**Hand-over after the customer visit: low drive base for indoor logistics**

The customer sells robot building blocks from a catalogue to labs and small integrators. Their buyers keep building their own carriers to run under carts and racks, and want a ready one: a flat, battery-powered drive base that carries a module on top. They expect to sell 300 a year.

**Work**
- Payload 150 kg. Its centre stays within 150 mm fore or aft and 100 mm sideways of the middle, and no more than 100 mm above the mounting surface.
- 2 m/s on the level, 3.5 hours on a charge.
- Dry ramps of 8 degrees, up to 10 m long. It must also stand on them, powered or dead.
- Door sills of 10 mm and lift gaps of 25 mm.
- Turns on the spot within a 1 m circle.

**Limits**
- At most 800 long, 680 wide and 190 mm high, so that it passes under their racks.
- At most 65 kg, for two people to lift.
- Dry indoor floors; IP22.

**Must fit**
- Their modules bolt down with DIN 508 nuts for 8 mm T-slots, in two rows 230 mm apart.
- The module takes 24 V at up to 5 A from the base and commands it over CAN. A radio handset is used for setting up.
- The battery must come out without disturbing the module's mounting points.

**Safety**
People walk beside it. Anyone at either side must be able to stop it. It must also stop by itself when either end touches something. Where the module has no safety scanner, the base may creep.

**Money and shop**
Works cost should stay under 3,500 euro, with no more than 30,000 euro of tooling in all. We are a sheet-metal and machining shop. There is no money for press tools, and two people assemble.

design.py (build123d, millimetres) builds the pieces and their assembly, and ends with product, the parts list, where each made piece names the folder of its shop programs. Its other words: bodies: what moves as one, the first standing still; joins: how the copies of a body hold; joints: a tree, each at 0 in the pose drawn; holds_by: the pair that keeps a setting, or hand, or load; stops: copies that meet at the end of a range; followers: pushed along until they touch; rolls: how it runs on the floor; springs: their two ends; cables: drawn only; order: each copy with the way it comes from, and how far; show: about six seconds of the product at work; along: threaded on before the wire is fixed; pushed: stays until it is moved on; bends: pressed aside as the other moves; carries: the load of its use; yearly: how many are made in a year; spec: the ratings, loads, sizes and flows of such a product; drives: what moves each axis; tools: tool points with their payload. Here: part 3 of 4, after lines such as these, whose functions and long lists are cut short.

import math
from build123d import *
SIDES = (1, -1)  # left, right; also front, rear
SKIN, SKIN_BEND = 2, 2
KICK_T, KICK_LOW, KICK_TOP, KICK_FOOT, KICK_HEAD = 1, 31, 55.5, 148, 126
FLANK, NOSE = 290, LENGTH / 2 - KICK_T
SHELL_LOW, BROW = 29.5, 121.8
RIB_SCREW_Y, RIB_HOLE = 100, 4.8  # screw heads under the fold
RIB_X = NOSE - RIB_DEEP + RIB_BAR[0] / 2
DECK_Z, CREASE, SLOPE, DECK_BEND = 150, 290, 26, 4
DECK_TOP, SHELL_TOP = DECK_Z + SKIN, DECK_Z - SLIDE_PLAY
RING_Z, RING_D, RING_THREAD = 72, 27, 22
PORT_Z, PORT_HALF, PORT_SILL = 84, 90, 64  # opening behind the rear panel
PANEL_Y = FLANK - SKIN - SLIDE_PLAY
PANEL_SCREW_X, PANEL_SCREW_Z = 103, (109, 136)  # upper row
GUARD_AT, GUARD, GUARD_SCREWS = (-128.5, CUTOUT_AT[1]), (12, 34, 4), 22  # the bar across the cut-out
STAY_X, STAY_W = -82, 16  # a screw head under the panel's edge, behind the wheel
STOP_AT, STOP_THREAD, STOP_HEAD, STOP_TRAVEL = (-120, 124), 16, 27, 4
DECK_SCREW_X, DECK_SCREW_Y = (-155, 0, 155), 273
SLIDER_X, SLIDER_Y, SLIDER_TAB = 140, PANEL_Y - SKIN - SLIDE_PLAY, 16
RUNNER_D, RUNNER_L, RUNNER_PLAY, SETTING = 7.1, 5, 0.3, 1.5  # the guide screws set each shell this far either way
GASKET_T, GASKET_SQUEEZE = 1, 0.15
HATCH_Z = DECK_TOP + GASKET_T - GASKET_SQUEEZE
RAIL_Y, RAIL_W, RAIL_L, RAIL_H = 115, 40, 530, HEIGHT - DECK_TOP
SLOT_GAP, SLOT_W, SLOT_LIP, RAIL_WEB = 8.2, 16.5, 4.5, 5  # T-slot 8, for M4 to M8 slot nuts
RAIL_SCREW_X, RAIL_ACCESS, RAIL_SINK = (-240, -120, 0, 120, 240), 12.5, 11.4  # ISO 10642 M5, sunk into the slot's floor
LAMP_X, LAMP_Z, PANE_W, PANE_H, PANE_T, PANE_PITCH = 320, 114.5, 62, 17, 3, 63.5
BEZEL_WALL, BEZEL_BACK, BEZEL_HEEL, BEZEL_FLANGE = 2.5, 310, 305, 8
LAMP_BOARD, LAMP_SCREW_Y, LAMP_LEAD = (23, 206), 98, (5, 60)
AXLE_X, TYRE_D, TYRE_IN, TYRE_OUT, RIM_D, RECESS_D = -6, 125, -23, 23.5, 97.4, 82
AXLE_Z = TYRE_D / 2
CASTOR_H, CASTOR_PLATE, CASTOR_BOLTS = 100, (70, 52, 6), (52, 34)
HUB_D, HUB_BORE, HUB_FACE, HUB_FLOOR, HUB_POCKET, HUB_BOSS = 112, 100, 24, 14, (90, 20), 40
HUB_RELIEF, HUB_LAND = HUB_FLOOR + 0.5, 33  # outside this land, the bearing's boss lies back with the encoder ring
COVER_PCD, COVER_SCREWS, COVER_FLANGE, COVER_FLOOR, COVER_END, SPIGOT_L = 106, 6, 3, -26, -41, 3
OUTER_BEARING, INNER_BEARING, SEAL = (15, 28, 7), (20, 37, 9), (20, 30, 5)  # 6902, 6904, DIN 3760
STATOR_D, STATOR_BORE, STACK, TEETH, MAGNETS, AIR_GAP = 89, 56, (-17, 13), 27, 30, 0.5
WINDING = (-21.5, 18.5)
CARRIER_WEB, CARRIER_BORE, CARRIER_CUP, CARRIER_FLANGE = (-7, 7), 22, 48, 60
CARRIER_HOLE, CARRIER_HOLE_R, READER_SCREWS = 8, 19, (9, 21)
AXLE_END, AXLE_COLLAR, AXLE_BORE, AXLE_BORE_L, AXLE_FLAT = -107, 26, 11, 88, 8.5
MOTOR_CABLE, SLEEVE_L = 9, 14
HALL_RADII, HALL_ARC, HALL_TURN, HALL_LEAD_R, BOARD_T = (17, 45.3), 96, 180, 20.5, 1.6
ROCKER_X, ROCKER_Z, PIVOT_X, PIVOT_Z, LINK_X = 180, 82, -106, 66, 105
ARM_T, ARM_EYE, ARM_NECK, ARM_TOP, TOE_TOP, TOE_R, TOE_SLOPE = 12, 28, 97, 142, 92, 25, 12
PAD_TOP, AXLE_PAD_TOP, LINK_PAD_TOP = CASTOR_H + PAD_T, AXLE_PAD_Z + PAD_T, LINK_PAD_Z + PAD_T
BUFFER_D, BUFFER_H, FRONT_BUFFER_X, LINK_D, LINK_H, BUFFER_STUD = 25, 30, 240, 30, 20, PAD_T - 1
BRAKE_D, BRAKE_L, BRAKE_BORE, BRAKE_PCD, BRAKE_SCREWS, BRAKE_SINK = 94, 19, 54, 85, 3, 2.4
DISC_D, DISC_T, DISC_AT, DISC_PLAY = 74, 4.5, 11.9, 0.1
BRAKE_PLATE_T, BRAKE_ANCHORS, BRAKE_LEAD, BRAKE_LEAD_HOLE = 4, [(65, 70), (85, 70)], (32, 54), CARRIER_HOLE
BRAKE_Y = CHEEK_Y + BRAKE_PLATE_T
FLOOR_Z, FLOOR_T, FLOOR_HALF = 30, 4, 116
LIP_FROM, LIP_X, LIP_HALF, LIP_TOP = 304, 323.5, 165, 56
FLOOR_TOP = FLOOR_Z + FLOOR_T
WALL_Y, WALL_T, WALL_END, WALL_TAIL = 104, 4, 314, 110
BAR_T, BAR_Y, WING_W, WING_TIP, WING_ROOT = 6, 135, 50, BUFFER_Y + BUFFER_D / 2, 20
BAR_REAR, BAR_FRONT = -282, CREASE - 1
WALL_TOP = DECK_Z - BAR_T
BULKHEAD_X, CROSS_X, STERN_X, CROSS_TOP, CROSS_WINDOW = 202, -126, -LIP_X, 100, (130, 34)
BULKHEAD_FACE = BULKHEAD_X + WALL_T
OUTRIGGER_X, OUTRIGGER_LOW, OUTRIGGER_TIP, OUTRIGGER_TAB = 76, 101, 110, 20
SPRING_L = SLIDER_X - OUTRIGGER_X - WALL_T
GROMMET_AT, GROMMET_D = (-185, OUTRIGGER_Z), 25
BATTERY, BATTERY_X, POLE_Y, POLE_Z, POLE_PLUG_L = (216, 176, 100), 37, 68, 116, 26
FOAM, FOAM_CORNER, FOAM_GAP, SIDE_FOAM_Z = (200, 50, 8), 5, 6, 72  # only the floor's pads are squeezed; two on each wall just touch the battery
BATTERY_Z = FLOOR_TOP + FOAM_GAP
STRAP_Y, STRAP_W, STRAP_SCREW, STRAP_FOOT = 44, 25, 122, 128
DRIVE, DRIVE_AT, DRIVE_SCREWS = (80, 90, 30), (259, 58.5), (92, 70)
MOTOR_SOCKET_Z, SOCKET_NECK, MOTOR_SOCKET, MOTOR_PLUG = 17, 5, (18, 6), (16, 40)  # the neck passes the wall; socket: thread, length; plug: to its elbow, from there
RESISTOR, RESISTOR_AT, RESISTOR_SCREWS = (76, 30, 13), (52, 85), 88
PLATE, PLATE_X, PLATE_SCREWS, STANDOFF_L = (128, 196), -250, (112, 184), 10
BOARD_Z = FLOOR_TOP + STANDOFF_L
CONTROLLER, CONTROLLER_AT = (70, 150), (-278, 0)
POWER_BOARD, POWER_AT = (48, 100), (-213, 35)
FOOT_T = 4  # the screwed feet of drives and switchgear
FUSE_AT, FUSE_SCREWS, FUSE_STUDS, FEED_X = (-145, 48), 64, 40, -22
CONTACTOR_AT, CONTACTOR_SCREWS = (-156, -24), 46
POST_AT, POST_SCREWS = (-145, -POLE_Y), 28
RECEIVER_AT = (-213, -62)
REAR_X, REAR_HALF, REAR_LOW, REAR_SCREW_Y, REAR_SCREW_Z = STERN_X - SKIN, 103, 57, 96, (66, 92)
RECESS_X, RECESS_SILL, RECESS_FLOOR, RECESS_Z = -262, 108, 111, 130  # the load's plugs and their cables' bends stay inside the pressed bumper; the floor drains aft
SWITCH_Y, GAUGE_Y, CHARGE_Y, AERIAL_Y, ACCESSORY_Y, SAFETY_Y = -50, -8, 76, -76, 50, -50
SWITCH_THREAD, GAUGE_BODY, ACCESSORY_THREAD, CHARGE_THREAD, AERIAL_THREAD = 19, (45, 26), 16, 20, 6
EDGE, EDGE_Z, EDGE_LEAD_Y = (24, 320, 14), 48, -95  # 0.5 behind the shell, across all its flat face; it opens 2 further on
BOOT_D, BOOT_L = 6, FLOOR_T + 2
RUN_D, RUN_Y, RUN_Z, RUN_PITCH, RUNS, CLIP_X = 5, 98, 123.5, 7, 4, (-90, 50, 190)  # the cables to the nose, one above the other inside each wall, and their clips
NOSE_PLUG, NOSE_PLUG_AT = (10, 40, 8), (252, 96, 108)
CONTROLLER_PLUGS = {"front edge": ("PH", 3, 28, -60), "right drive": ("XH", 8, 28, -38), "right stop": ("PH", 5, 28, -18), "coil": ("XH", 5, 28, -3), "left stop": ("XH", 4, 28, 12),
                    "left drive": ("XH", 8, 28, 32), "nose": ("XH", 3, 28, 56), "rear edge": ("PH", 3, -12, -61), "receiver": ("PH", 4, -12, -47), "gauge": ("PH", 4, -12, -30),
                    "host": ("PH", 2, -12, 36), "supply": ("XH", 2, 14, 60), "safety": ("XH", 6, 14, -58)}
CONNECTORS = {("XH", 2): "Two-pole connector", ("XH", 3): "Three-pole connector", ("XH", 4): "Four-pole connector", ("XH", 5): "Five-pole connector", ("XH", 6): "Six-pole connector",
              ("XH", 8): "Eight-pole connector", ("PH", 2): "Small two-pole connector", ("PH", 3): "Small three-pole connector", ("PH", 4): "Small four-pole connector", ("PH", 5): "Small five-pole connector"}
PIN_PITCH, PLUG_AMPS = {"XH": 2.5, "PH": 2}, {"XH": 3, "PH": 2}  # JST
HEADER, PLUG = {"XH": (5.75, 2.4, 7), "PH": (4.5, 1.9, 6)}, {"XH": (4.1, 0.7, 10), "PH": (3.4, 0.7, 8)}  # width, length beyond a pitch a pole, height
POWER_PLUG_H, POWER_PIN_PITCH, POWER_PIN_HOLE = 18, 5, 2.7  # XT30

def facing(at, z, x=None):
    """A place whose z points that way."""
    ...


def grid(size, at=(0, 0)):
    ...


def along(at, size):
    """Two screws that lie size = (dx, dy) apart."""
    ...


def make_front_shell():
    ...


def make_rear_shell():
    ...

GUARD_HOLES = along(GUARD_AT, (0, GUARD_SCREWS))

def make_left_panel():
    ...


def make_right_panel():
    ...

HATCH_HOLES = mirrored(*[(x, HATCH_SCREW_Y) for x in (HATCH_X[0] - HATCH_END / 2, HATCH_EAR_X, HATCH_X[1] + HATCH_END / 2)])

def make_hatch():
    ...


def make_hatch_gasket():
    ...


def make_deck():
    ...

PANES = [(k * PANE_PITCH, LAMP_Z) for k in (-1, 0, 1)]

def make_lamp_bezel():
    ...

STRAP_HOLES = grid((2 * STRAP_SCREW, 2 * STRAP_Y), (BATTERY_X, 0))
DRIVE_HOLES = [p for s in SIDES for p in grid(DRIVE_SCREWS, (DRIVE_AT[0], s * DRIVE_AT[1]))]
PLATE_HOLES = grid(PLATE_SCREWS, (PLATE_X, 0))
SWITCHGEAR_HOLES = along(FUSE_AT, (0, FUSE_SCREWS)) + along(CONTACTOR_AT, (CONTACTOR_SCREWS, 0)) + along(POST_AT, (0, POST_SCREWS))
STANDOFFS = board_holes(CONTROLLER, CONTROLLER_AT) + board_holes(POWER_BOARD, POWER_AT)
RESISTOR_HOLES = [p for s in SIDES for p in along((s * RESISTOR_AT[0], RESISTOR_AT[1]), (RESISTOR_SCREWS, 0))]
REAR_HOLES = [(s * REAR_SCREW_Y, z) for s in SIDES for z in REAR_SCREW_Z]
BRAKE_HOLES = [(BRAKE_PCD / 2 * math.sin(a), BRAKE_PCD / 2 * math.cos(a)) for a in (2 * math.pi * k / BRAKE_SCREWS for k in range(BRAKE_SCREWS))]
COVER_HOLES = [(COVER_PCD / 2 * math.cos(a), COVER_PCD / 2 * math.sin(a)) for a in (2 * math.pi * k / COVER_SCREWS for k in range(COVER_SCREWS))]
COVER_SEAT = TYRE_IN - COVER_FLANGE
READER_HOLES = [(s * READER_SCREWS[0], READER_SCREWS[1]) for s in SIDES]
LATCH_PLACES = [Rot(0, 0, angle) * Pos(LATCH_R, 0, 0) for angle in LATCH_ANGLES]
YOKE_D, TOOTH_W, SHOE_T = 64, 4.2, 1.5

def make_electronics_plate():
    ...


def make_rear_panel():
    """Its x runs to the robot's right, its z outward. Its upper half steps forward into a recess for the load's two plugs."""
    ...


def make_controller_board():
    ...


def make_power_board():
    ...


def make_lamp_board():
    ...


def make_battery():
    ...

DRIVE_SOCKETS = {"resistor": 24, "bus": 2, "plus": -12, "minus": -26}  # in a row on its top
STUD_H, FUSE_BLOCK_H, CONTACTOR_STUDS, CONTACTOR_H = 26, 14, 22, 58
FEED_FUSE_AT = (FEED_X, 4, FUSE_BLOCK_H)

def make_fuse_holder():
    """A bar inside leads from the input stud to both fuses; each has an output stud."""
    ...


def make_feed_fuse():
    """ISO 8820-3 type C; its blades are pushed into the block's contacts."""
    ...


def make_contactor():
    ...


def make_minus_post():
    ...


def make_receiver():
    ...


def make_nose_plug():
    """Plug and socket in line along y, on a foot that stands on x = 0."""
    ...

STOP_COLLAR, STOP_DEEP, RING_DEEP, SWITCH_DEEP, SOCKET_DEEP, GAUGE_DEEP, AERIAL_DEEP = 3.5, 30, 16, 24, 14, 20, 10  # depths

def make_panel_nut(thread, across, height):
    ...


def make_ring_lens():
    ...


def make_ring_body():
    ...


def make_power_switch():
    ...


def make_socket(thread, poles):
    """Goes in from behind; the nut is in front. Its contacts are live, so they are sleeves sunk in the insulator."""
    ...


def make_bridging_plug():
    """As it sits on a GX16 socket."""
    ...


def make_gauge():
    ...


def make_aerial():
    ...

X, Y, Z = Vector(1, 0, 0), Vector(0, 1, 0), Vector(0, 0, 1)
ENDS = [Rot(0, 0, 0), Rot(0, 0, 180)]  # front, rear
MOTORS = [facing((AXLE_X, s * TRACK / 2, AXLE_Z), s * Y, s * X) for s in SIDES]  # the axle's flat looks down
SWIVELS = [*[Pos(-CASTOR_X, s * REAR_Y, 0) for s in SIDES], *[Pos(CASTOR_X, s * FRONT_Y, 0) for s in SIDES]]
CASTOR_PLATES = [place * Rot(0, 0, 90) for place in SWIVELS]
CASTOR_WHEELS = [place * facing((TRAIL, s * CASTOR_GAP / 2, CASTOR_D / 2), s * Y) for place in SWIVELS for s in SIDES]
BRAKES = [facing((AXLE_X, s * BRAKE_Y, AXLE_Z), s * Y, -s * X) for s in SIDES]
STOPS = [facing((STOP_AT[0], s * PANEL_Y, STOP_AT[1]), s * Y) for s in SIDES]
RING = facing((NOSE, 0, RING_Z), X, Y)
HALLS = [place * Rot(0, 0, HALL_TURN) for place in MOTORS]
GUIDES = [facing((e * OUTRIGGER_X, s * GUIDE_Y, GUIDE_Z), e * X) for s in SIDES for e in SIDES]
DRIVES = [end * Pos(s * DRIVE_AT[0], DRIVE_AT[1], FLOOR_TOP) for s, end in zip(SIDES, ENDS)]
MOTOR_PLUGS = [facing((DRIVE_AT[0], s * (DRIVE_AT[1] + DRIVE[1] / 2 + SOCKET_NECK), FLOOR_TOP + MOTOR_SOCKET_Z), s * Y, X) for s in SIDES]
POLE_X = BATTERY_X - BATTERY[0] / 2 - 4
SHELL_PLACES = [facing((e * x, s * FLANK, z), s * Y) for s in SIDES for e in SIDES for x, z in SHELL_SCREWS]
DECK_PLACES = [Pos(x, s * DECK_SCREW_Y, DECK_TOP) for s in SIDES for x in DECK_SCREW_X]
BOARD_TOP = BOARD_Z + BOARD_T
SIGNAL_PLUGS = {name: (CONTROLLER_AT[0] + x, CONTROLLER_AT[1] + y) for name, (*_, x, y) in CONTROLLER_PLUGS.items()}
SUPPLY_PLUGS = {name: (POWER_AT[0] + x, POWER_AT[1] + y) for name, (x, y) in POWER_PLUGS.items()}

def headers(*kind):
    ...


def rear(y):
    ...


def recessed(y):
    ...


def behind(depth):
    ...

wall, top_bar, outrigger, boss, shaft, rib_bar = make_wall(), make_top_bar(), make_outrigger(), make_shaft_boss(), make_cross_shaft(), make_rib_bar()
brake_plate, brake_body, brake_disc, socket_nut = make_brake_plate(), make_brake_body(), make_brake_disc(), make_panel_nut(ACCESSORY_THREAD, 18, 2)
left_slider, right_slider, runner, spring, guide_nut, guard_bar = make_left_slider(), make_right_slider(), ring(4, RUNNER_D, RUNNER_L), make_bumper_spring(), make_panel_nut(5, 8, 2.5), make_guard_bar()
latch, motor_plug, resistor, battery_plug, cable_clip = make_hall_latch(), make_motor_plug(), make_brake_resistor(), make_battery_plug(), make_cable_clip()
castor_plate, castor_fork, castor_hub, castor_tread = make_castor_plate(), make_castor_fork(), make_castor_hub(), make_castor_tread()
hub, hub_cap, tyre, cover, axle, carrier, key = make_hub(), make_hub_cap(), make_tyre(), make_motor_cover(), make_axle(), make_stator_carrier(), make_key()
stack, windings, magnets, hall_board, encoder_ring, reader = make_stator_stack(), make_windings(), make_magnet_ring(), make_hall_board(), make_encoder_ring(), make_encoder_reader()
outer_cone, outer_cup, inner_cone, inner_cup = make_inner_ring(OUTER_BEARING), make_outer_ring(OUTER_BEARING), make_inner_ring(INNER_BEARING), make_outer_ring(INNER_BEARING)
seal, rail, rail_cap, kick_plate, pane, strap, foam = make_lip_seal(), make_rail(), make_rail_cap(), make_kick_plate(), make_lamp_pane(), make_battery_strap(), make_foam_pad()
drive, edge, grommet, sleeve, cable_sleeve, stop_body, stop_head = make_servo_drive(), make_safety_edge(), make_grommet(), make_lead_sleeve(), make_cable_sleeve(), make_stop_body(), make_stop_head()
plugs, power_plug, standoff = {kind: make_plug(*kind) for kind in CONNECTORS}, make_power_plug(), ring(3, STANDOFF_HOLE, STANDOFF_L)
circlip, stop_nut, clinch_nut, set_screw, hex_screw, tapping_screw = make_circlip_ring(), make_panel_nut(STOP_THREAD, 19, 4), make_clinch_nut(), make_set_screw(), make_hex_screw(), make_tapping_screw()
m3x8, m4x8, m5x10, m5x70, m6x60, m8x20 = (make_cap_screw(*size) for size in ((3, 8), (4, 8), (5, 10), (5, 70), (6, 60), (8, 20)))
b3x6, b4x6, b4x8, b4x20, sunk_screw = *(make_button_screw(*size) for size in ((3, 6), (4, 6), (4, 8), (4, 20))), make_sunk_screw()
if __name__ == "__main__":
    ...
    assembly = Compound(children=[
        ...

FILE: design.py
        *[facing((AXLE_X, s * (BRAKE_Y - BRAKE_PLATE_T / 2), AXLE_Z), -Y, X) * brake_plate for s in SIDES],  # Brake plate
        *[place * brake_body for place in BRAKES],  # Brake body
        *[place * Pos(0, 0, DISC_AT) * brake_disc for place in BRAKES],  # Brake disc
        *[place * Pos(x, y, BRAKE_L - BRAKE_SINK) * b4x20 for place in BRAKES for x, y in BRAKE_HOLES],  # Brake screw
        *[facing((x, s * BRAKE_Y, z), s * Y) * m5x10 for s in SIDES for x, z in BRAKE_ANCHORS],  # Anchor screw
        *[place * castor_plate for place in CASTOR_PLATES],  # Castor plate
        *[place * castor_fork for place in SWIVELS],  # Castor fork
        *[place * castor_hub for place in CASTOR_WHEELS],  # Castor hub
        *[place * castor_tread for place in CASTOR_WHEELS],  # Castor tread
        *[place * facing((x, y, CASTOR_H - CASTOR_PLATE[2]), -Z) * hex_screw for place in CASTOR_PLATES for x, y in grid(CASTOR_BOLTS)],  # Castor screw
        *[place * axle for place in MOTORS],  # Axle
        *[place * key for place in MOTORS],  # Key
        *[place * carrier for place in MOTORS],  # Stator carrier
        *[place * Pos(0, 0, CARRIER_WEB[1]) * circlip for place in MOTORS],  # Circlip
        *[place * stack for place in MOTORS],  # Stator stack
        *[place * windings for place in MOTORS],  # Windings
        *[place * behind(-WINDING[0]) * hall_board for place in HALLS],  # Hall board
        *[place * slot * Pos(0, 0, STACK[0]) * latch for place in HALLS for slot in LATCH_PLACES],  # Hall latch
        *[place * Pos(0, CARRIER_HOLE_R, CARRIER_WEB[0]) * sleeve for place in MOTORS],  # Lead sleeve
        *[facing((BRAKE_LEAD[0], s * BRAKE_Y, BRAKE_LEAD[1]), -s * Y) * sleeve for s in SIDES],  # Lead sleeve
        *[place * Pos(0, 0, AXLE_END) * cable_sleeve for place in MOTORS],  # Cable sleeve
        *[place * reader for place in MOTORS],  # Encoder reader

        *[place * Pos(x, y, CARRIER_WEB[1] + 2) * b3x6 for place in MOTORS for x, y in READER_HOLES],  # Reader screw
        *[place * hub for place in MOTORS],  # Hub
        *[place * tyre for place in MOTORS],  # Tyre
        *[place * Pos(0, 0, HUB_FACE - KICK_T) * hub_cap for place in MOTORS],  # Hub cap
        *[place * magnets for place in MOTORS],  # Magnet ring
        *[place * Pos(0, 0, HUB_RELIEF) * encoder_ring for place in MOTORS],  # Encoder ring
        *[place * Pos(0, 0, HUB_FLOOR) * outer_cone for place in MOTORS],  # Hub bearing inner ring
        *[place * Pos(0, 0, HUB_FLOOR) * outer_cup for place in MOTORS],  # Hub bearing outer ring
        *[place * cover for place in MOTORS],  # Motor cover
        *[place * Pos(0, 0, COVER_FLOOR - INNER_BEARING[2]) * inner_cone for place in MOTORS],  # Cover bearing inner ring
        *[place * Pos(0, 0, COVER_FLOOR - INNER_BEARING[2]) * inner_cup for place in MOTORS],  # Cover bearing outer ring
        *[place * Pos(0, 0, COVER_END) * seal for place in MOTORS],  # Lip seal
        *[place * Pos(x, y, 0) * behind(-COVER_SEAT) * m3x8 for place in MOTORS for x, y in COVER_HOLES],  # Cover screw
        *[place * drive for place in DRIVES],  # Servo drive
        *[place * motor_plug for place in MOTOR_PLUGS],  # Motor plug
        *[facing((BULKHEAD_FACE, s * RESISTOR_AT[0], RESISTOR_AT[1]), X, Y) * resistor for s in SIDES],  # Brake resistor
        *[facing((BULKHEAD_FACE + FOOT_T, y, z), X) * m4x8 for y, z in RESISTOR_HOLES],  # Resistor screw
        Pos(*FUSE_AT, FLOOR_TOP) * make_fuse_holder(),  # Main fuse-1
        Pos(*FUSE_AT, FLOOR_TOP) * Pos(FEED_FUSE_AT) * make_feed_fuse(),  # Feed fuse-1
        Pos(*CONTACTOR_AT, FLOOR_TOP) * make_contactor(),  # Contactor-1
        Pos(*POST_AT, FLOOR_TOP) * make_minus_post(),  # Minus post-1
        *[Pos(x, y, FLOOR_TOP + FOOT_T) * m4x8 for x, y in DRIVE_HOLES + SWITCHGEAR_HOLES],  # Floor screw
        Pos(PLATE_X, 0, FLOOR_TOP) * make_electronics_plate(),  # Electronics plate-1
        *[Pos(x, y, FLOOR_TOP + SKIN) * b4x6 for x, y in PLATE_HOLES],  # Plate screw
        *[Pos(x, y, FLOOR_TOP) * standoff for x, y in STANDOFFS],  # Standoff
        Pos(*CONTROLLER_AT, BOARD_Z) * make_controller_board(),  # Controller board-1
        Pos(*POWER_AT, BOARD_Z) * make_power_board(),  # Power board-1
        *[Pos(x, y, BOARD_TOP) * b3x6 for x, y in STANDOFFS],  # Board screw
        *[place * plugs["XH", 2] for place in headers("XH", 2)],  # Two-pole connector
        *[place * plugs["XH", 3] for place in headers("XH", 3)],  # Three-pole connector
        *[place * plugs["XH", 4] for place in headers("XH", 4)],  # Four-pole connector
        *[place * plugs["XH", 5] for place in headers("XH", 5)],  # Five-pole connector
        *[place * plugs["XH", 6] for place in headers("XH", 6)],  # Six-pole connector
        *[place * plugs["XH", 8] for place in headers("XH", 8)],  # Eight-pole connector
        *[place * plugs["PH", 2] for place in headers("PH", 2)],  # Small two-pole connector
        *[place * plugs["PH", 3] for place in headers("PH", 3)],  # Small three-pole connector
        *[place * plugs["PH", 4] for place in headers("PH", 4)],  # Small four-pole connector
        *[place * plugs["PH", 5] for place in headers("PH", 5)],  # Small five-pole connector
        *[Pos(x, y, BOARD_TOP) * power_plug for x, y in SUPPLY_PLUGS.values()],  # Power connector
        Pos(*RECEIVER_AT, FLOOR_TOP + SKIN) * make_receiver(),  # Radio receiver-1
        *[Pos(BATTERY_X, s * STRAP_Y, FLOOR_TOP) * foam for s in SIDES],  # Foam pad
        *[facing((BATTERY_X, s * (WALL_Y - n * FOAM[2]), SIDE_FOAM_Z), -s * Y, X) * foam for s in SIDES for n in (0, 1)],  # Foam pad
        Pos(BATTERY_X, 0, BATTERY_Z) * make_battery(),  # Battery-1
        *[facing((POLE_X, s * POLE_Y, POLE_Z), -X) * battery_plug for s in SIDES],  # Battery plug
        *[Pos(BATTERY_X, s * STRAP_Y, FLOOR_TOP) * strap for s in SIDES],  # Battery strap
        *[Pos(x, y, FLOOR_TOP + SKIN) * b4x6 for x, y in STRAP_HOLES],  # Strap screw
        rear(0) * make_rear_panel(),  # Rear panel-1
        *[facing((REAR_X, y, z), -X) * b4x6 for y, z in REAR_HOLES],  # Rear panel screw
        rear(SWITCH_Y) * make_power_switch(),  # Power switch-1
        rear(SWITCH_Y) * behind(SKIN) * make_panel_nut(SWITCH_THREAD, 22, 3),  # Power switch nut-1
        rear(GAUGE_Y) * make_gauge(),  # Battery gauge-1
        recessed(ACCESSORY_Y) * make_socket(ACCESSORY_THREAD, 4),  # Accessory socket-1
        recessed(ACCESSORY_Y) * socket_nut,  # Accessory socket nut-1
        recessed(SAFETY_Y) * make_socket(ACCESSORY_THREAD, 6),  # Safety socket-1
        recessed(SAFETY_Y) * socket_nut,  # Safety socket nut-1
        recessed(SAFETY_Y) * make_bridging_plug(),  # Bridging plug-1
        rear(CHARGE_Y) * make_socket(CHARGE_THREAD, 2),  # Charge socket-1
        rear(CHARGE_Y) * make_panel_nut(CHARGE_THREAD, 23, 2),  # Charge socket nut-1
        rear(AERIAL_Y) * make_aerial(),  # Aerial-1
        rear(AERIAL_Y) * behind(SKIN) * make_panel_nut(AERIAL_THREAD, 8, 2),  # Aerial nut-1
        *[facing((e * LIP_X, 0, EDGE_Z), e * Z, e * X) * edge for e in SIDES],  # Safety edge
        Pos(NOSE_PLUG_AT[0], WALL_Y, NOSE_PLUG_AT[2]) * Rot(0, 0, -90) * make_nose_plug(),  # Nose connector-1
        Pos(0, 0, 0) * make_lamp_bezel(),  # Lamp bezel-1
        *[facing((LAMP_X - PANE_T, y, z), X, -Z) * pane for y, z in PANES],  # Lamp pane
        facing((BEZEL_BACK - BOARD_T, 0, LAMP_Z), X, -Z) * make_lamp_board(),  # Lamp board-1
        *[facing((BEZEL_BACK - BOARD_T, s * LAMP_SCREW_Y, LAMP_Z), -X) * tapping_screw for s in SIDES],  # Lamp board screw
        Pos(0, PANEL_Y, 0) * make_left_panel(),  # Left panel-1
        Pos(0, -PANEL_Y, 0) * make_right_panel(),  # Right panel-1
        *[place * behind(2 * SKIN) * clinch_nut for place in DECK_PLACES],  # Clinch nut
        *[Pos(x, y, DECK_Z) * behind(0) * clinch_nut for x, y in HATCH_HOLES],  # Clinch nut
        *[Pos(STAY_X, s * DECK_SCREW_Y, FLOOR_TOP + SKIN) * clinch_nut for s in SIDES],  # Clinch nut
        *[facing((STAY_X, s * DECK_SCREW_Y, FLOOR_Z), -Z) * b4x8 for s in SIDES],  # Stay screw
        *[facing((GUARD_AT[0], s * (PANEL_Y - SKIN), GUARD_AT[1]), -s * Y, X) * guard_bar for s in SIDES],  # Guard bar
        *[facing((x, s * PANEL_Y, z), s * Y) * b4x6 for s in SIDES for x, z in GUARD_HOLES],  # Guard screw
        *[end * Pos(0, SLIDER_Y, 0) * left_slider for end in ENDS],  # Left slider
        *[end * Pos(0, -SLIDER_Y, 0) * right_slider for end in ENDS],  # Right slider
        *[place * Pos(0, 0, -SKIN - RUNNER_L) * runner for place in SHELL_PLACES],  # Runner
        *[place * Pos(0, 0, WALL_T) * spring for place in GUIDES],  # Bumper spring
        *[place * Pos(0, 0, WALL_T + SPRING_L + SKIN) * m5x70 for place in GUIDES],  # Guide screw
        *[place * behind(0) * guide_nut for place in GUIDES],  # Guide nut
        *[facing((e * PANEL_SCREW_X, s * PANEL_Y, z), s * Y) * b4x6 for s in SIDES for e in SIDES for z in PANEL_SCREW_Z],  # Panel screw
        *[place * stop_body for place in STOPS],  # Stop button body
        *[place * stop_head for place in STOPS],  # Stop button head
        *[place * behind(SKIN) * stop_nut for place in STOPS],  # Stop button nut
        ENDS[0] * make_front_shell(),  # Front shell-1
        ENDS[1] * make_rear_shell(),  # Rear shell-1
        *[end * Pos(NOSE, 0, KICK_LOW) * kick_plate for end in ENDS],  # Kick plate
        *[end * Pos(RIB_X, 0, SHELL_LOW + SKIN) * rib_bar for end in ENDS],  # Rib bar
        *[end * facing((RIB_X, s * RIB_SCREW_Y, SHELL_LOW), -Z) * b4x6 for end in ENDS for s in SIDES],  # Rib screw
        RING * make_ring_body(),  # Status lamp body-1
        RING * make_ring_lens(),  # Status lamp lens-1
        RING * behind(SKIN) * make_panel_nut(RING_THREAD, 25, 3),  # Status lamp nut-1
        *[place * b4x8 for place in SHELL_PLACES],  # Shell screw
        Pos(0, 0, DECK_Z) * make_deck(),  # Deck-1
        *[place * b4x6 for place in DECK_PLACES],  # Deck screw
        *[Pos(0, s * RAIL_Y, DECK_TOP) * rail for s in SIDES],  # Rail
        *[Pos(0, s * RAIL_Y, DECK_TOP) * end * Pos(RAIL_L / 2, 0, 0) * rail_cap for s in SIDES for end in ENDS],  # Rail cap
        *[Pos(x, s * RAIL_Y, DECK_TOP + RAIL_WEB - 0.1) * sunk_screw for s in SIDES for x in RAIL_SCREW_X],  # Rail screw
        Pos(0, 0, DECK_TOP - GASKET_SQUEEZE / 2) * make_hatch_gasket(),  # Hatch gasket-1
        Pos(0, 0, HATCH_Z) * make_hatch(),  # Hatch-1
        *[Pos(x, y, HATCH_Z + SKIN) * b4x8 for x, y in HATCH_HOLES],  # Hatch screw
    ])


# ---------------------------------------------------------------- harness
def lead(d, colour, *corners, on="frame", then=None):
    """A cable along straight runs with round corners. With then, it passes to that body after its first corner."""
    points = [Vector(p) for p in corners]
    ways = [(b - a).normalized() for a, b in zip(points, points[1:])]
    through = [(points[0], ways[0])]
    for p, a, b in zip(points[1:], ways, ways[1:]):
        setback = max(1, 3.2 * d * math.tan(math.radians(a.get_angle(b)) / 2))
        through += [(p - a * setback, a), (p + b * setback, b)]
    through.append((points[-1], ways[-1]))
    through = [step for k, step in enumerate(through) if k in (0, len(through) - 1) or min((step[0] - through[k - 1][0]).length, (step[0] - points[-1]).length) > 1.5]
    return {"d": d, "finish": f"{colour} plastic", "through": [[then if then and k > 2 else on, [round(v, 2) for v in p], [round(v, 3) for v in way]] for k, (p, way) in enumerate(through)]}


def twin(d, colour, first, last, *corners, **bodies):
    """Both wires of a circuit side by side, the return in black. first and last reach from the middle of each end to a terminal."""
    shifts = [first, *[(X + Y + Z) * 0.4 * d] * (len(corners) - 2), last]
    return [lead(d, core, *[Vector(p) + s * shift for p, shift in zip(corners, shifts)], **bodies) for s, core in zip(SIDES, (colour, "black"))]


def signal(name, z, dy=0):
    """Up from a plug of the controller."""
    x, y = SIGNAL_PLUGS[name]
    return (x, y + dy, BOARD_TOP + PLUG[CONTROLLER_PLUGS[name][0]][2]), (x, y + dy, z)


def end_pair(name, z, side):
    """Up from between the last two pins at one end of a plug of the controller."""
    series, poles, *_ = CONTROLLER_PLUGS[name]
    return signal(name, z, side * (poles / 2 - 1) * PIN_PITCH[series])


def supply(name, z, dy=0):
    x, y = SUPPLY_PLUGS[name]
    return (x, y + dy, BOARD_TOP + POWER_PLUG_H), (x, y + dy, z)


def down_to(at, z, top):
    return (*at, z), (*at, top)


def run(s, k, x):
    """A point of the k-th cable from below, inside a wall."""
    return x, s * RUN_Y, RUN_Z + (k - (RUNS - 1) / 2) * RUN_PITCH


def to_drive(s, socket, start):
    """From x = start forward inside the wall, then inward and down into a socket of the drive."""
    k = list(DRIVE_SOCKETS).index(socket)
    return run(s, k, start), run(s, k, DRIVE_AT[0]), *down_to((DRIVE_AT[0], s * (DRIVE_AT[1] + DRIVE_SOCKETS[socket])), run(s, k, 0)[2], DRIVE_TOP)


def stop_channel(k, up):
    """One contact of a stop button; the two channels run apart, one above the other."""
    s, (gx, gz), (bx, bz) = SIDES[k], GROMMET_AT, STOP_AT
    z = gz + 6 * up
    return twin(1.6, "yellow", (SIGNAL_PINS, SMALL_PINS)[k], 3 * X, *end_pair(f"{NAMES[k]} stop", z, -s * up), (gx - 20, s * 20, z), (gx, s * 60, z), (gx, s * BAR_Y, z), (bx, s * BAR_Y, z),
                (bx, s * 215, z), (bx, s * 240, bz + 3 * up), (bx, s * (PANEL_Y - STOP_DEEP), bz + 3 * up))


def side_leads(k):
    s, side, motor = SIDES[k], NAMES[k], MOTORS[k]
    arm, jacket = f"{side} rocker", AXLE_END + SLEEVE_L
    inside = lambda d, colour, *corners: lead(d, colour, *[(motor * Pos(p)).position for p in corners], on=arm)
    tail, beside = (MOTOR_PLUGS[k] * Pos(-MOTOR_PLUG[1], 0, MOTOR_PLUG[0])).position, s * 6 * Y
    slack = Vector(LINK_X, s * MOTOR_LANE, tail.Z - 6)
    chopper = (DRIVE_AT[0], s * (DRIVE_AT[1] + DRIVE_SOCKETS["resistor"]))
    return [
        lead(RUN_D, "red", *down_to(CONTACTOR_OUT, run(s, 2, 0)[2], FLOOR_TOP + CONTACTOR_H)[::-1], *to_drive(s, "plus", CONTACTOR_OUT[0])),
        lead(RUN_D, "black", *down_to(POST_AT, run(s, 3, 0)[2], STUD_TOP)[::-1], *to_drive(s, "minus", POST_AT[0] if s > 0 else CROSS_X)),
        lead(RUN_D, "violet", *signal(f"{side} drive", 106), (-220, s * 36, 106), (-175, s * RUN_Y, 106), *to_drive(s, "bus", CROSS_X - 10)),
        *stop_channel(k, 1), *stop_channel(k, -1),
        *twin(2.5, "white", 2.5 * Y, 2.5 * Y, (BULKHEAD_FACE + RESISTOR[2], chopper[1], RESISTOR_AT[1]), *down_to(chopper, RESISTOR_AT[1], DRIVE_TOP)),
        lead(MOTOR_CABLE, "black", (motor * Pos(0, 0, jacket)).position, (AXLE_X, s * MOTOR_LANE, AXLE_Z), slack, tail - 20 * X, tail, on=arm, then="frame"),
        lead(3, "brown", (BRAKE_LEAD[0], s * BRAKE_Y, BRAKE_LEAD[1]), Vector(BRAKE_LEAD[0], s * MOTOR_LANE, BRAKE_LEAD[1]) + beside, slack + beside, tail - 20 * X + beside, tail + beside, on=arm, then="frame"),
        *[inside(2.5, colour, (x, 1.5, jacket), (x, 1.5, -20.5), (x, 15, -21), (3 * x, YOKE_D / 2 + 1, WINDING[0] - 0.5)) for x, colour in ((-2.6, "yellow"), (0, "green"), (2.6, "blue"))],
        inside(1.2, "red", (0, 4.2, jacket), (0, 4.2, -23.2), (1.3, 15, -23.4), (16, 28, WINDING[0] - 0.5)),
        inside(2, "grey", (1.2, -2, jacket), (1.2, -2, -26), (1.2, 4, -16), (0, CARRIER_HOLE_R, -12), (0, CARRIER_HOLE_R, CARRIER_WEB[1])),
        inside(2, "white", (-1.2, -2, jacket), (-1.2, -2, -26), (-1.2, 4, -16), (-1.2, 17, -15), (-14, 16, -14), (-HALL_LEAD_R, 0, -14), (-HALL_LEAD_R, 0, WINDING[0])),
    ]


def from_nose_plug(colour, dz, last, *corners):
    """With a loop that lets the shell come forward a hand's width before it is unplugged."""
    x, y, z = NOSE_PLUG_AT
    return twin(1.6, colour, 1.2 * Y, last, (x + NOSE_PLUG[1] / 2, y, z + dz), (BAR_FRONT - 8, y, z + dz), (BAR_FRONT - 8, -40, z + dz), *corners, on="frame", then="front bumper")


NAMES = ("left", "right")
STUD_TOP, DRIVE_TOP, MOTOR_LANE, RECESS_PINS = FLOOR_TOP + STUD_H, FLOOR_TOP + DRIVE[2] + 6, 122, RECESS_X + SOCKET_DEEP
SIGNAL_PINS, SMALL_PINS, POWER_PINS = PIN_PITCH["XH"] / 2 * Y, PIN_PITCH["PH"] / 2 * Y, POWER_PIN_PITCH / 2 * Y
FUSE_IN, FUSE_OUT = along(FUSE_AT, (0, FUSE_STUDS))
FEED_OUT = (FUSE_AT[0] + FEED_X, FUSE_OUT[1])
CONTACTOR_IN, CONTACTOR_OUT = along(CONTACTOR_AT, (0, CONTACTOR_STUDS))
LAMP_LEAD_Z = LAMP_Z - LAMP_LEAD[0]
HARNESS = [
    lead(6.5, "red", (POLE_X - POLE_PLUG_L, POLE_Y, POLE_Z), *down_to(FUSE_IN, POLE_Z, STUD_TOP)),
    lead(6.5, "black", (POLE_X - POLE_PLUG_L, -POLE_Y, POLE_Z), *down_to(POST_AT, POLE_Z, STUD_TOP)),
    lead(6.5, "red", *down_to(FUSE_OUT, STUD_TOP, POLE_Z), *down_to(CONTACTOR_IN, POLE_Z, FLOOR_TOP + CONTACTOR_H)),
    lead(3, "red", *supply("battery", 78, POWER_PIN_PITCH / 2), *down_to(FEED_OUT, 78, STUD_TOP)),
    lead(3, "black", *supply("battery", 88, -POWER_PIN_PITCH / 2), (-190, -45, 88), *down_to(POST_AT, 88, STUD_TOP)),
    *twin(2, "red", POWER_PINS, SIGNAL_PINS, *supply("logic", 78), (-238, 22, 78), (-264, 25, 78), *signal("supply", 72)[::-1]),
    *[wire for s in SIDES for wire in twin(1.6, "brown", SIGNAL_PINS, SIGNAL_PINS, *end_pair("coil", 98, s),
                                           *down_to((CONTACTOR_AT[0] - 12, CONTACTOR_AT[1] + s * PIN_PITCH["XH"]), 98, FLOOR_TOP + CONTACTOR_H - 5))],
    *twin(2, "white", SMALL_PINS, SIGNAL_PINS, *signal("receiver", 66), (-270, -52, 66), *down_to((RECEIVER_AT[0], RECEIVER_AT[1] + 10), 66, FLOOR_TOP + SKIN + 13)),
    lead(2, "grey", (REAR_X + AERIAL_DEEP, AERIAL_Y, PORT_Z), *down_to((RECEIVER_AT[0], AERIAL_Y), PORT_Z, FLOOR_TOP + SKIN + 13)),
    *twin(2, "grey", SMALL_PINS, SIGNAL_PINS, *signal("gauge", PORT_Z), (-298, GAUGE_Y - 12, PORT_Z), (REAR_X + GAUGE_DEEP, GAUGE_Y - 12, PORT_Z)),
    *twin(1.6, "violet", SMALL_PINS, 2.8 * Y, *signal("host", 92), (-270, 44, 92), (-240, 44, 92), (-236, ACCESSORY_Y, RECESS_Z - 2.8), (RECESS_PINS, ACCESSORY_Y, RECESS_Z - 2.8)),
    *twin(2.4, "red", POWER_PINS, 2.8 * Y, *supply("accessory", 84), (-226, ACCESSORY_Y, 100), (-226, ACCESSORY_Y, RECESS_Z + 2.8), (RECESS_PINS, ACCESSORY_Y, RECESS_Z + 2.8)),
    lead(4, "yellow", *signal("safety", 92), (-232, SAFETY_Y, 92), (-232, SAFETY_Y, RECESS_Z), (RECESS_PINS, SAFETY_Y, RECESS_Z)),
    *twin(3, "red", POWER_PINS, CHARGE_THREAD / 4 * Z, *supply("charge", PORT_Z), (-285, CHARGE_Y, PORT_Z), (REAR_X + SOCKET_DEEP, CHARGE_Y, PORT_Z)),
    *twin(2.4, "red", POWER_PINS, 3 * Y, *supply("switch", 86), (-272, 46, 84), (-276, 20, 99), (-276, SWITCH_Y, 99), (-286, SWITCH_Y, PORT_Z), (REAR_X + SWITCH_DEEP, SWITCH_Y, PORT_Z)),
    *twin(1.6, "orange", 2 * SMALL_PINS, Y, *signal("rear edge", 68), (-300, EDGE_LEAD_Y, 68), (-308, EDGE_LEAD_Y, EDGE_Z), (BOOT_L - LIP_X, EDGE_LEAD_Y, EDGE_Z)),
    lead(4.5, "orange", *signal("front edge", 74), (-245, -RUN_Y, 74), (-205, -RUN_Y, 90), run(-1, 0, CROSS_X), run(-1, 0, BULKHEAD_X + 40),
         (LIP_X - BOOT_L - 15, EDGE_LEAD_Y, 80), (LIP_X - BOOT_L - 15, EDGE_LEAD_Y, EDGE_Z), (LIP_X - BOOT_L, EDGE_LEAD_Y, EDGE_Z)),
    lead(4.5, "grey", *signal("nose", 74), (-245, RUN_Y, 74), (-205, RUN_Y, 90), run(1, 0, CROSS_X), run(1, 0, BULKHEAD_X),
         Vector(NOSE_PLUG_AT) - (NOSE_PLUG[1] / 2 + 10) * X, Vector(NOSE_PLUG_AT) - NOSE_PLUG[1] / 2 * X),
    *from_nose_plug("white", 2, -2.1 * Y, (298, -40, LAMP_LEAD_Z), (298, LAMP_LEAD[1], LAMP_LEAD_Z), (BEZEL_BACK - BOARD_T, LAMP_LEAD[1], LAMP_LEAD_Z)),
    *from_nose_plug("green", -2, 3 * Z, (300, -60, 84), (320, -40, RING_Z), (320, 0, RING_Z), (NOSE - RING_DEEP, 0, RING_Z)),
    *side_leads(0), *side_leads(1),
]


# ---------------------------------------------------------------- product
def of(name, count, k=0):
    """The k-th set of count copies."""
    return [f"{name}-{k * count + n + 1}" for n in range(count)]


def nth(k, *names):
    return [f"{name}-{k + 1}" for name in names]


def put(copies, way=Z, travel=150):
    return {"put": [copies] if isinstance(copies, str) else copies, "from": list(way), "travel": travel}


def led(copies, *moves):
    """Put in by several straight moves, given from the place outward."""
    return {"put": copies, "path": [list(move) for move in moves]}


def group(name, first, *steps):
    return {"group": name, "steps": [{"put": [first]}, *steps]}


def joined(copies, others, how):
    return [[a, b, how] for a in ([copies] if isinstance(copies, str) else copies) for b in ([others] if isinstance(others, str) else others)]


def swing(u, v, to):
    """Degrees that an arm turns until its point (u out, v up from the pivot) has risen to that height."""
    return round(math.degrees(math.asin(to / math.hypot(u, v)) - math.atan2(v, u)), 1)


def made(name, material, finish, **more):
    return {name: {"folder": name.lower().replace(" ", "_"), "material": material, "finish": finish, **more}}


def bought(name, sold_as, material, finish, grams, *threads):
    return {name: {"bought": sold_as, "material": material, "finish": finish, "grams": grams, **({"threads": list(threads)} if threads else {})}}


def thread(male, d, pitch, start, end, at=(0, 0)):
    return {"male": male, "d": d, "pitch": pitch, "from": [*at, start], "to": [*at, end]}


def motor_socket():
    ends = [[0, DRIVE[1] / 2 + SOCKET_NECK + reach, MOTOR_SOCKET_Z] for reach in (0, MOTOR_SOCKET[1])]
    return {"male": True, "d": MOTOR_SOCKET[0], "pitch": 1, "from": ends[0], "to": ends[1]}


def jst(series, poles):
    grams = round(poles * {"XH": 0.17, "PH": 0.1}[series] + 0.1, 1)
    return {"bought": f"JST {series} header and plug, {poles} poles, {PLUG_AMPS[series]} A", "material": "pa6", "finish": "white plastic", "grams": grams}


def panel_nut(name, sold_as, d, height, grams, pitch=1):
    return bought(name, sold_as, "brass", "nickel", grams, thread(False, d, pitch, 0, height))


CORNERS = ("rear left", "rear right", "front left", "front right")
ARMS = ("left rocker", "right rocker")
CARRIERS = ("left castor arm", "right castor arm", *ARMS)
BUMPERS = ("front bumper", "rear bumper")
SLIDERS = ("Left slider-1", "Right slider-2", "Right slider-1", "Left slider-2")  # left front, left rear, right front, right rear
STATOR = ("Axle", "Key", "Stator carrier", "Circlip", "Stator stack", "Windings", "Hall board", "Lead sleeve", "Cable sleeve", "Encoder reader", "Hub bearing inner ring", "Cover bearing inner ring")
ROTOR = ("Hub", "Tyre", "Hub cap", "Magnet ring", "Encoder ring", "Hub bearing outer ring", "Motor cover", "Cover bearing outer ring", "Lip seal", "Brake disc")
NOSE_COPIES = ["Lamp bezel-1", *of("Lamp pane", 3), "Lamp board-1", *of("Lamp board screw", 2), "Status lamp body-1", "Status lamp lens-1", "Status lamp nut-1"]
CROSS_COPIES = ["Stern plate-1", "Cross member-1", "Bulkhead-1"]
SIGNAL_COPIES = [copy for kind, name in CONNECTORS.items() for copy in of(name, len(headers(*kind)))]
ROCKER_RANGE = [-swing(FRONT_BUFFER_X + BUFFER_D / 2 - ROCKER_X, PAD_TOP + BUFFER_H - ROCKER_Z, WALL_TOP - ROCKER_Z),
                swing(ROCKER_X - AXLE_X + BUFFER_D / 2, AXLE_PAD_TOP + BUFFER_H - ROCKER_Z, WALL_TOP - ROCKER_Z)]
ARM_RANGE = [-swing(OUTRIGGER_X + WALL_T - PIVOT_X, TOE_TOP - PIVOT_Z, OUTRIGGER_LOW - PIVOT_Z), round(-ROCKER_RANGE[0] * (ROCKER_X - LINK_X) / (LINK_X - PIVOT_X), 1)]
TOP_SPEED, MOTOR_WATTS, RATED_TORQUE, PEAK_TORQUE = 2000, 400, 5, 18  # mm a second, W, N m, N m
WHEEL_SPEED = round(math.degrees(TOP_SPEED / AXLE_Z))


def castor_mount(k):
    return nth(k, "Castor plate") + of("Castor screw", 4, k)


def bumper_copies(j):
    guides = [copy for n in (j, j + 2) for copy in (SLIDERS[n], *of("Runner", 3, n), *of("Shell screw", 3, n))]
    return [("Front shell-1", "Rear shell-1")[j], *nth(j, "Kick plate", "Rib bar"), *of("Rib screw", 2, j), *guides, *([] if j else NOSE_COPIES)]


def castor_wheels(k):
    return of("Castor hub", 2, k) + of("Castor tread", 2, k)

def castor_steps(k):
    way = Plane(CASTOR_PLATES[k]).x_dir
    screws = [led(of("Castor screw", 2, 2 * k + n), -14.5 * Z, 45 * s * way, -100 * Z) for n, s in enumerate(SIDES)]
    return [put(nth(k, "Castor plate", "Castor fork") + castor_wheels(k), -Z, 60), *screws]


def bush_steps(n, out):
    return [put(bush, s * out, 40) for bush, s in zip(of("Bush", 2, n), SIDES)]


def rocker_steps(k):
    out, side = SIDES[k] * Y, NAMES[k]
    one = lambda name: f"{name}-{k + 1}"
    cheeks = of("Rocker cheek", 2, k)
    return [
        group(f"{side} sensors", one("Hall board"), put(of("Hall latch", 3, k), out, 20)),
        group(f"{side} stator", one("Axle"), put(one("Key"), -Z, 20), put(one("Stator carrier"), out, 60), put(one("Circlip"), out, 30), put(nth(k, "Stator stack", "Windings"), out, 70),
              put(f"@{side} sensors", -out, 30), put(one("Lead sleeve"), out, 30), put(one("Cable sleeve"), -out, 30), put(one("Encoder reader"), out, 30), put(of("Reader screw", 2, k), out, 30)),
        group(f"{side} cover", one("Motor cover"), put(nth(k, "Cover bearing inner ring", "Cover bearing outer ring"), out, 30), put(one("Lip seal"), -out, 20)),
        group(f"{side} brake", one("Brake plate"), put(nth(k, "Brake body", "Brake disc"), out, 30), put(of("Brake screw", BRAKE_SCREWS, k), out, 30), put(nth(k + 2, "Lead sleeve"), -out, 20)),
        group(f"{side} motor", one("Hub"), put(one("Tyre"), out, 60),  # the tyre is moulded onto the hub, not pushed on
              put(one("Magnet ring"), -out, 60), put(nth(k, "Hub bearing inner ring", "Hub bearing outer ring"), -out, 60), put(one("Encoder ring"), -out, 60),
              put(f"@{side} stator", -out, 70), put(f"@{side} cover", -out, 110), put(of("Cover screw", COVER_SCREWS, k), -out, 30), put(one("Hub cap"), out, 20), put(f"@{side} brake", -out, 90)),
        group(f"{side} arm", one("Castor arm"), put(one("Arm tube"), -out, 60), put(one("Castor pad"), -Z, 30), *bush_steps(k + 2, out), *castor_steps(k)),
        group(f"{side} rocker", cheeks[0], put(nth(k, "Pivot tube", "Axle pad", "Link pad"), Y, 40), put(cheeks[1], Y, 40), put(one("Front pad"), -Z, 30), *bush_steps(k, out),
              put([*of("Buffer", 2, k), one("Link buffer")], Z, 80), put(of("Dowel", 2, k), Z, 40), put(one("Axle seat"), -Z, 60), *castor_steps(k + 2),
              put(f"@{side} motor", -Z, 130), put(one("Axle cap"), -Z, 60), put(of("Clamp screw", 4, k), -Z, 110), put(of("Anchor screw", 2, k), out, 90), put(f"@{side} arm", Z, 150)),
        put(f"@{side} rocker", out, 180), put([f"End washer-{n}" for n in (k + 1, k + 3)], out, 80), put([f"Pivot screw-{n}" for n in (k + 1, k + 3)], out, 90),
    ]


def panel_steps(k):
    out, name = SIDES[k] * Y, f"{NAMES[k].title()} panel"
    ends = list(zip((2 * k, 2 * k + 1), SIDES))
    return [
        *[group(f"slider {n + 1}", SLIDERS[n], put(of("Runner", 3, n), -out, 10)) for n, _ in ends],
        group(name, f"{name}-1", put(of("Clinch nut", 3, k), -Z, 10), put(f"Clinch nut-{k + 13}", Z, 10), put(nth(k, "Stop button body", "Stop button head"), out, 50), put(nth(k, "Stop button nut"), -out, 40),
              put(nth(k, "Guard bar"), -out, 20), put(of("Guard screw", 2, k), out, 20), *[put(f"@slider {n + 1}", -out, 40) for n, _ in ends]),
        put(f"@{name}", out, 80), put(of("Panel screw", 4, k), out, 30), put(nth(k, "Stay screw"), -Z, 20),
        *[step for n, e in ends for step in (put(nth(n, "Bumper spring"), -out, 35), put(nth(n, "Guide screw"), e * X, 90), put(nth(n, "Guide nut"), -e * X, 10))],
    ]


def side_joins(k):
    one = lambda name: f"{name}-{k + 1}"
    return [
        *joined(one("Wall"), ["Floor tray-1", *CROSS_COPIES, one("Top bar"), *of("Shaft boss", 2, k), *of("Outrigger", 2, k)], "weld"),  # MIG fillets
        *joined(one("Top bar"), of("Outrigger", 2, k), "weld"), *joined(one("Wall"), of("Cable clip", len(CLIP_X), k), "glue"),
        *joined(of("Rocker cheek", 2, k), nth(k, "Pivot tube", "Axle pad", "Link pad", "Front pad"), "weld"), *joined(one("Castor arm"), nth(k, "Arm tube", "Castor pad"), "weld"),
        *joined(one("Pivot tube"), of("Bush", 2, k), "press"), *joined(one("Arm tube"), of("Bush", 2, k + 2), "press"),
        *joined(of("Foam pad", 2, k + 1)[0], [one("Wall"), of("Foam pad", 2, k + 1)[1]], "glue"),
        *joined(one("Wall"), one("Grommet"), "snap"), *joined(one("Axle"), one("Circlip"), "snap"), *joined(one("Axle pad"), of("Dowel", 2, k), "press"),  # m6 in H7, with retaining compound
        *joined(one("Axle"), nth(k, "Stator carrier", "Key"), "press"), *joined(one("Axle"), one("Cable sleeve"), "glue"),  # sleeves and wire slot are potted with silicone
        *joined(one("Stator carrier"), nth(k, "Stator stack", "Lead sleeve"), "glue"), *joined(one("Windings"), one("Hall board"), "glue"), *joined(one("Brake plate"), nth(k + 2, "Lead sleeve"), "glue"),
        *joined(one("Hall board"), of("Hall latch", 3, k), "solder"), *joined(one("Stator stack"), of("Hall latch", 3, k), "glue"),
        *joined(one("Hub"), one("Tyre"), "overmould"), *joined(one("Hub"), nth(k, "Magnet ring", "Encoder ring", "Hub cap"), "glue"), *joined(one("Hub"), one("Hub bearing outer ring"), "press"),
        *joined(one("Motor cover"), nth(k, "Cover bearing outer ring", "Lip seal"), "press"),  # the seal's rubber case is sold 0.2 oversize
        *joined(f"{NAMES[k].title()} panel-1", [*of("Clinch nut", 3, k), f"Clinch nut-{k + 13}"], "press"),  # clinched: the sheet flows into the nut's groove
        *joined(one("Rail"), of("Rail cap", 2, k), "glue"),
    ]


S235, S355, DC01, ALLOY, SHEET_ALLOY = "mild steel S235", "structural steel S355", "steel DC01", "aluminium 6061-T6", "aluminium 5052-H32"
BLACK, GREY, FRAME_GREY = "#151516 paint", "#8e908d paint", "#2b2c2e paint"
MOTOR_KIT = "frameless outer-rotor torque motor 100 x 30, 27 slots, 30 poles, 24 V, 5 N m, 400 W at 306 rpm and 25 A for a minute, with thermistor"
BATTERY_PACK = "lithium-ion battery 24 V 45 Ah, 63 cells 21700, 60 A, with protection board, thermistor, lifting strap and two keyed push-lock plugs"
SERVO_DRIVE = "brushless servo drive 24 V, 25 A, 36 A peak, CAN, with two stop inputs, limit inputs, 1 A output for the wheel brake, fused precharge pin, brake chopper, thermistor input and short-circuit braking when off"
WHEEL_BRAKE = "slim spring-applied brake 94 x 19, 15 N m, coil 24 V 20 W, disc for a 42 square"
FUSE_BLOCK = "fuse block 32 V with a MIDI fuse 60 A and a blade fuse 15 A on one input"
ENCODER = "magnetic encoder ring and reader 48, bore 40, 2500 lines, 5 V"
CASTOR = "twin-wheel swivel castor 75, 100 high, top plate 70 x 52, polyurethane, 100 kg"
STOP_BUTTON = "emergency stop button 16 mm, 27 mm low head, twist release, 2 NC, 24 V 3 A"
STATUS_LAMP = "panel ring indicator lamp 22 mm, LED, 24 V 0.5 W, green"
POWER_SWITCH = "panel push button 19 mm, latching, flush, 36 V 10 A"
GX16, GX20 = "circular panel socket M16 x 1 with nut, 4 female contacts, 5 A", "circular panel socket M20 x 1 with nut, 2 female contacts, 15 A"
SAFETY_SOCKET = "circular panel socket M16 x 1 with nut, 6 female contacts, 5 A"
AERIAL = "stub aerial 2.4 GHz, panel mount"

product = {
    "name": "Indoor logistics drive base",
    "yearly": 300,
    "pieces": {
        **made("Floor tray", S355, FRAME_GREY), **made("Wall", S355, FRAME_GREY), **made("Top bar", S355, FRAME_GREY), **made("Bulkhead", S355, FRAME_GREY),
        **made("Cross member", S355, FRAME_GREY), **made("Stern plate", S355, FRAME_GREY), **made("Outrigger", S355, FRAME_GREY), **made("Shaft boss", S355, FRAME_GREY),
        **made("Cross shaft", "hardened shaft steel", "steel"), **made("End washer", S235, "zinc steel"),
        **made("Pivot tube", S355, FRAME_GREY), **made("Rocker cheek", S355, FRAME_GREY), **made("Front pad", S355, FRAME_GREY), **made("Link pad", S355, FRAME_GREY),
        **made("Castor pad", S355, FRAME_GREY), **made("Axle pad", S355, FRAME_GREY), **made("Axle seat", ALLOY, "aluminium"), **made("Axle cap", S355, "blackened steel"),
        **made("Castor arm", S355, FRAME_GREY), **made("Arm tube", S355, FRAME_GREY), **made("Brake plate", S235, "zinc steel"), **made("Rib bar", S235, "zinc steel"),
        **made("Left slider", DC01, "zinc steel"), **made("Right slider", DC01, "zinc steel"), **made("Bumper spring", "spring steel", "zinc steel"), **made("Guard bar", S235, "blackened steel"),
        **made("Hatch", SHEET_ALLOY, "#28292a paint"), **made("Hatch gasket", "rubber EPDM", "black rubber"),
        **made("Axle", "alloy steel 42CrMo4", "blackened steel"), **made("Stator carrier", ALLOY, "aluminium"), **made("Hub", ALLOY, "aluminium"), **made("Motor cover", ALLOY, "black anodised"),
        **made("Hub cap", SHEET_ALLOY, "black anodised"), **made("Tyre", "rubber NR", "black rubber"), **made("Hall board", "FR4", "green"),
        **made("Electronics plate", SHEET_ALLOY, "aluminium"), **made("Controller board", "FR4", "green"), **made("Power board", "FR4", "green"), **made("Lamp board", "FR4", "white"),
        **made("Foam pad", "foam", "dark grey foam"), **made("Battery strap", DC01, "zinc steel"), **made("Rear panel", DC01, BLACK),
        **made("Lamp bezel", "ABS", "white plastic"), **made("Lamp pane", "acrylic", "#ffffff plastic"),
        **made("Left panel", DC01, BLACK), **made("Right panel", DC01, BLACK), **made("Front shell", DC01, GREY), **made("Rear shell", DC01, GREY), **made("Kick plate", SHEET_ALLOY, "#5c5d5f paint"),
        **made("Deck", SHEET_ALLOY, "#28292a paint"), **made("Rail", "aluminium 6063-T6", "black anodised"), **made("Rail cap", "ABS", "black plastic"),
        **bought("Stator stack", MOTOR_KIT, "laminated silicon steel", "steel", 530), **bought("Windings", MOTOR_KIT, "copper", "copper", 330),
        **bought("Magnet ring", MOTOR_KIT, "steel ring with neodymium magnets", "nickel", 350),
        **bought("Encoder reader", ENCODER, "pa6", "black plastic", 3), **bought("Encoder ring", ENCODER, "bonded ferrite", "dark grey", 11),
        "Hub bearing inner ring": {"bought": "BEARING 6902"}, "Hub bearing outer ring": {"bought": "BEARING 6902"},
        **bought("Cover bearing inner ring", "ball bearing 6904-2RS, 20 x 37 x 9", "bearing steel", "steel", 12), **bought("Cover bearing outer ring", "ball bearing 6904-2RS, 20 x 37 x 9", "bearing steel", "steel", 25),
        **bought("Lip seal", "rotary shaft seal 20 x 30 x 5, type A, nbr", "rubber NBR", "black rubber", 3), **bought("Key", "parallel key DIN6885 A 6 x 6 x 12, steel C45", "steel C45", "steel", 3),
        **bought("Circlip", "shaft circlip DIN 471 22 x 1.2, groove 21 x 1.3", "spring steel", "blackened spring steel", 1.535),
        **bought("Lead sleeve", "silicone cable sleeve 8 x 5 x 14", "silicone", "white rubber", 0.5), **bought("Cable sleeve", "silicone cable sleeve 11 x 9 x 14", "silicone", "black rubber", 0.5),
        **bought("Bush", "flanged composite bush 25 x 28 x 21.5, flange 35", "mild steel strip with sintered bronze and PTFE lining", "tin-plated steel", 24),
        **bought("Buffer", "rubber buffer 25 x 30, one stud M6, cut to 7", "rubber NR", "black rubber", 26, thread(True, 6, 1, 0, -BUFFER_STUD)),
        **bought("Link buffer", "rubber buffer 30 x 20 with a steel top plate, one stud M8, cut to 7, 210 N/mm", "rubber NR", "black rubber", 40, thread(True, 8, 1.25, 0, -BUFFER_STUD)),
        **bought("Brake body", WHEEL_BRAKE, "steel", "zinc steel", 560), **bought("Brake disc", WHEEL_BRAKE, "steel with friction linings", "dark grey", 60),
        **bought("Hall latch", "Hall latch SS41F, flat TO-92, 5 V, 150 C", "epoxy", "black plastic", 0.1),
        **bought("Castor plate", CASTOR, "steel", "blackened steel", 240),
        **bought("Castor fork", CASTOR, "steel", "blackened steel", 310), **bought("Castor hub", CASTOR, "aluminium", "#55565a paint", 65), **bought("Castor tread", CASTOR, "polyurethane", "black plastic", 60),
        **bought("Battery", BATTERY_PACK, "steel case", "#27408b paint", 7000), **bought("Battery plug", BATTERY_PACK, "pa6", "orange plastic", 15),
        **bought("Servo drive", SERVO_DRIVE, "aluminium", "black anodised", 350, motor_socket()),
        **bought("Motor plug", "angled circular plug M18 x 1, keyed, 3 x 40 A and 12 signal contacts", "zinc alloy", "nickel", 45, thread(False, MOTOR_SOCKET[0], 1, 0, MOTOR_SOCKET[1])),
        **bought("Brake resistor", "aluminium-clad brake resistor 3.3 ohm, 100 W, 500 W for 5 s", "aluminium", "aluminium", 90),
        **bought("Main fuse", FUSE_BLOCK, "pa6", "black plastic", 60), **bought("Feed fuse", FUSE_BLOCK, "pa6", "blue plastic", 1.5),
        **bought("Contactor", "DC contactor 100 A with mirror contact, coil 24 V 4 W", "pa6", "dark grey plastic", 130),
        **bought("Minus post", "insulated terminal post M6, 100 A", "pa6", "black plastic", 20), **bought("Radio receiver", "radio receiver 2.4 GHz, serial bus, 5 V 0.3 W", "ABS", "black plastic", 15),
        **{name: jst(*kind) for kind, name in CONNECTORS.items()},
        **bought("Nose connector", "keyed in-line plug and socket, 4 poles, 3 A, latching, on an adhesive foot", "pa6", "black plastic", 5),
        **bought("Cable clip", "self-adhesive cable clip for four 5 mm cables", "pa6", "black plastic", 1.5),
        **bought("Power connector", "XT30 connector, board plug and cable socket, 2 poles, 15 A", "pa6", "yellow plastic", 2),
        **bought("Safety edge", "safety edge switch 14 x 24 x 320, normally closed, 24 V 0.5 A, 10 mm overtravel, self-adhesive", "rubber EPDM", "black rubber", 75),
        **bought("Grommet", "rubber grommet for a 25 mm hole, 25 x 19, 4 mm panel", "rubber", "black rubber", 3),
        **bought("Stop button body", STOP_BUTTON, "pa6", "black plastic", 9, thread(True, STOP_THREAD, 1, -10, -0.5)), **bought("Stop button head", STOP_BUTTON, "pa6", "#c01820 plastic", 5),
        **panel_nut("Stop button nut", STOP_BUTTON, STOP_THREAD, 4, 3.5),
        **bought("Status lamp body", STATUS_LAMP, "aluminium", "#3c403c paint", 14, thread(True, RING_THREAD, 1, -RING_DEEP, -0.5)), **bought("Status lamp lens", STATUS_LAMP, "PC", "#a6f060 plastic", 0.2),
        **panel_nut("Status lamp nut", STATUS_LAMP, RING_THREAD, 3, 4),
        **bought("Power switch", POWER_SWITCH, "stainless steel", "stainless steel", 20, thread(True, SWITCH_THREAD, 1, -14, -0.5)), **panel_nut("Power switch nut", POWER_SWITCH, SWITCH_THREAD, 3, 3.4),
        **bought("Accessory socket", GX16, "zinc alloy", "nickel", 12, thread(True, ACCESSORY_THREAD, 1, -SKIN, 9)), **panel_nut("Accessory socket nut", GX16, ACCESSORY_THREAD, 2, 1.3),
        **bought("Safety socket", SAFETY_SOCKET, "zinc alloy", "nickel", 12, thread(True, ACCESSORY_THREAD, 1, -SKIN, 9)), **panel_nut("Safety socket nut", SAFETY_SOCKET, ACCESSORY_THREAD, 2, 1.3),
        **bought("Bridging plug", "circular plug M16 x 1, 6 pins, linked in pairs, with a blind cap", "zinc alloy", "nickel", 22, thread(False, ACCESSORY_THREAD, 1, 2.5, 9.5)),
        **bought("Charge socket", GX20, "zinc alloy", "nickel", 18, thread(True, CHARGE_THREAD, 1, -SKIN, 9)), **panel_nut("Charge socket nut", GX20, CHARGE_THREAD, 2, 2.4),
        **bought("Aerial", AERIAL, "TPE", "black plastic", 5, thread(True, AERIAL_THREAD, 0.75, -AERIAL_DEEP, -0.5)), **panel_nut("Aerial nut", AERIAL, AERIAL_THREAD, 2, 0.4, 0.75),
        **bought("Battery gauge", "panel display 48 x 29, serial, 5 V 0.2 W, snap-in", "ABS", "black plastic", 20),
        "Set screw": {"bought": "ISO4026 M8x8"}, "Pivot screw": {"bought": "ISO4762 M8x20"}, "Clamp screw": {"bought": "ISO4762 M6x60"}, "Castor screw": {"bought": "ISO4017 M6x14"},
        "Dowel": {"bought": "ISO2338 6x16"}, "Reader screw": {"bought": "ISO7380 M3x6"}, "Cover screw": {"bought": "ISO4762 M3x8"}, "Floor screw": {"bought": "ISO4762 M4x8"},
        "Plate screw": {"bought": "ISO7380 M4x6"}, "Standoff": {"bought": "STANDOFF M3x10"}, "Board screw": {"bought": "ISO7380 M3x6"}, "Strap screw": {"bought": "ISO7380 M4x6"},
        "Rear panel screw": {"bought": "ISO7380 M4x6"}, "Lamp board screw": {"bought": "TAPPING 2.9x9.5"}, "Clinch nut": {"bought": "CLINCH M4"},
        "Panel screw": {"bought": "ISO7380 M4x6", "finish": "blackened steel"}, "Shell screw": {"bought": "ISO7380 M4x8", "finish": "stainless steel"}, "Deck screw": {"bought": "ISO7380 M4x6", "finish": "blackened steel"},
        "Rail screw": {"bought": "ISO10642 M5x14", "finish": "blackened steel"}, "Hatch screw": {"bought": "ISO7380 M4x8", "finish": "blackened steel"},
        "Guard screw": {"bought": "ISO7380 M4x6", "finish": "stainless steel"}, "Resistor screw": {"bought": "ISO4762 M4x8"},
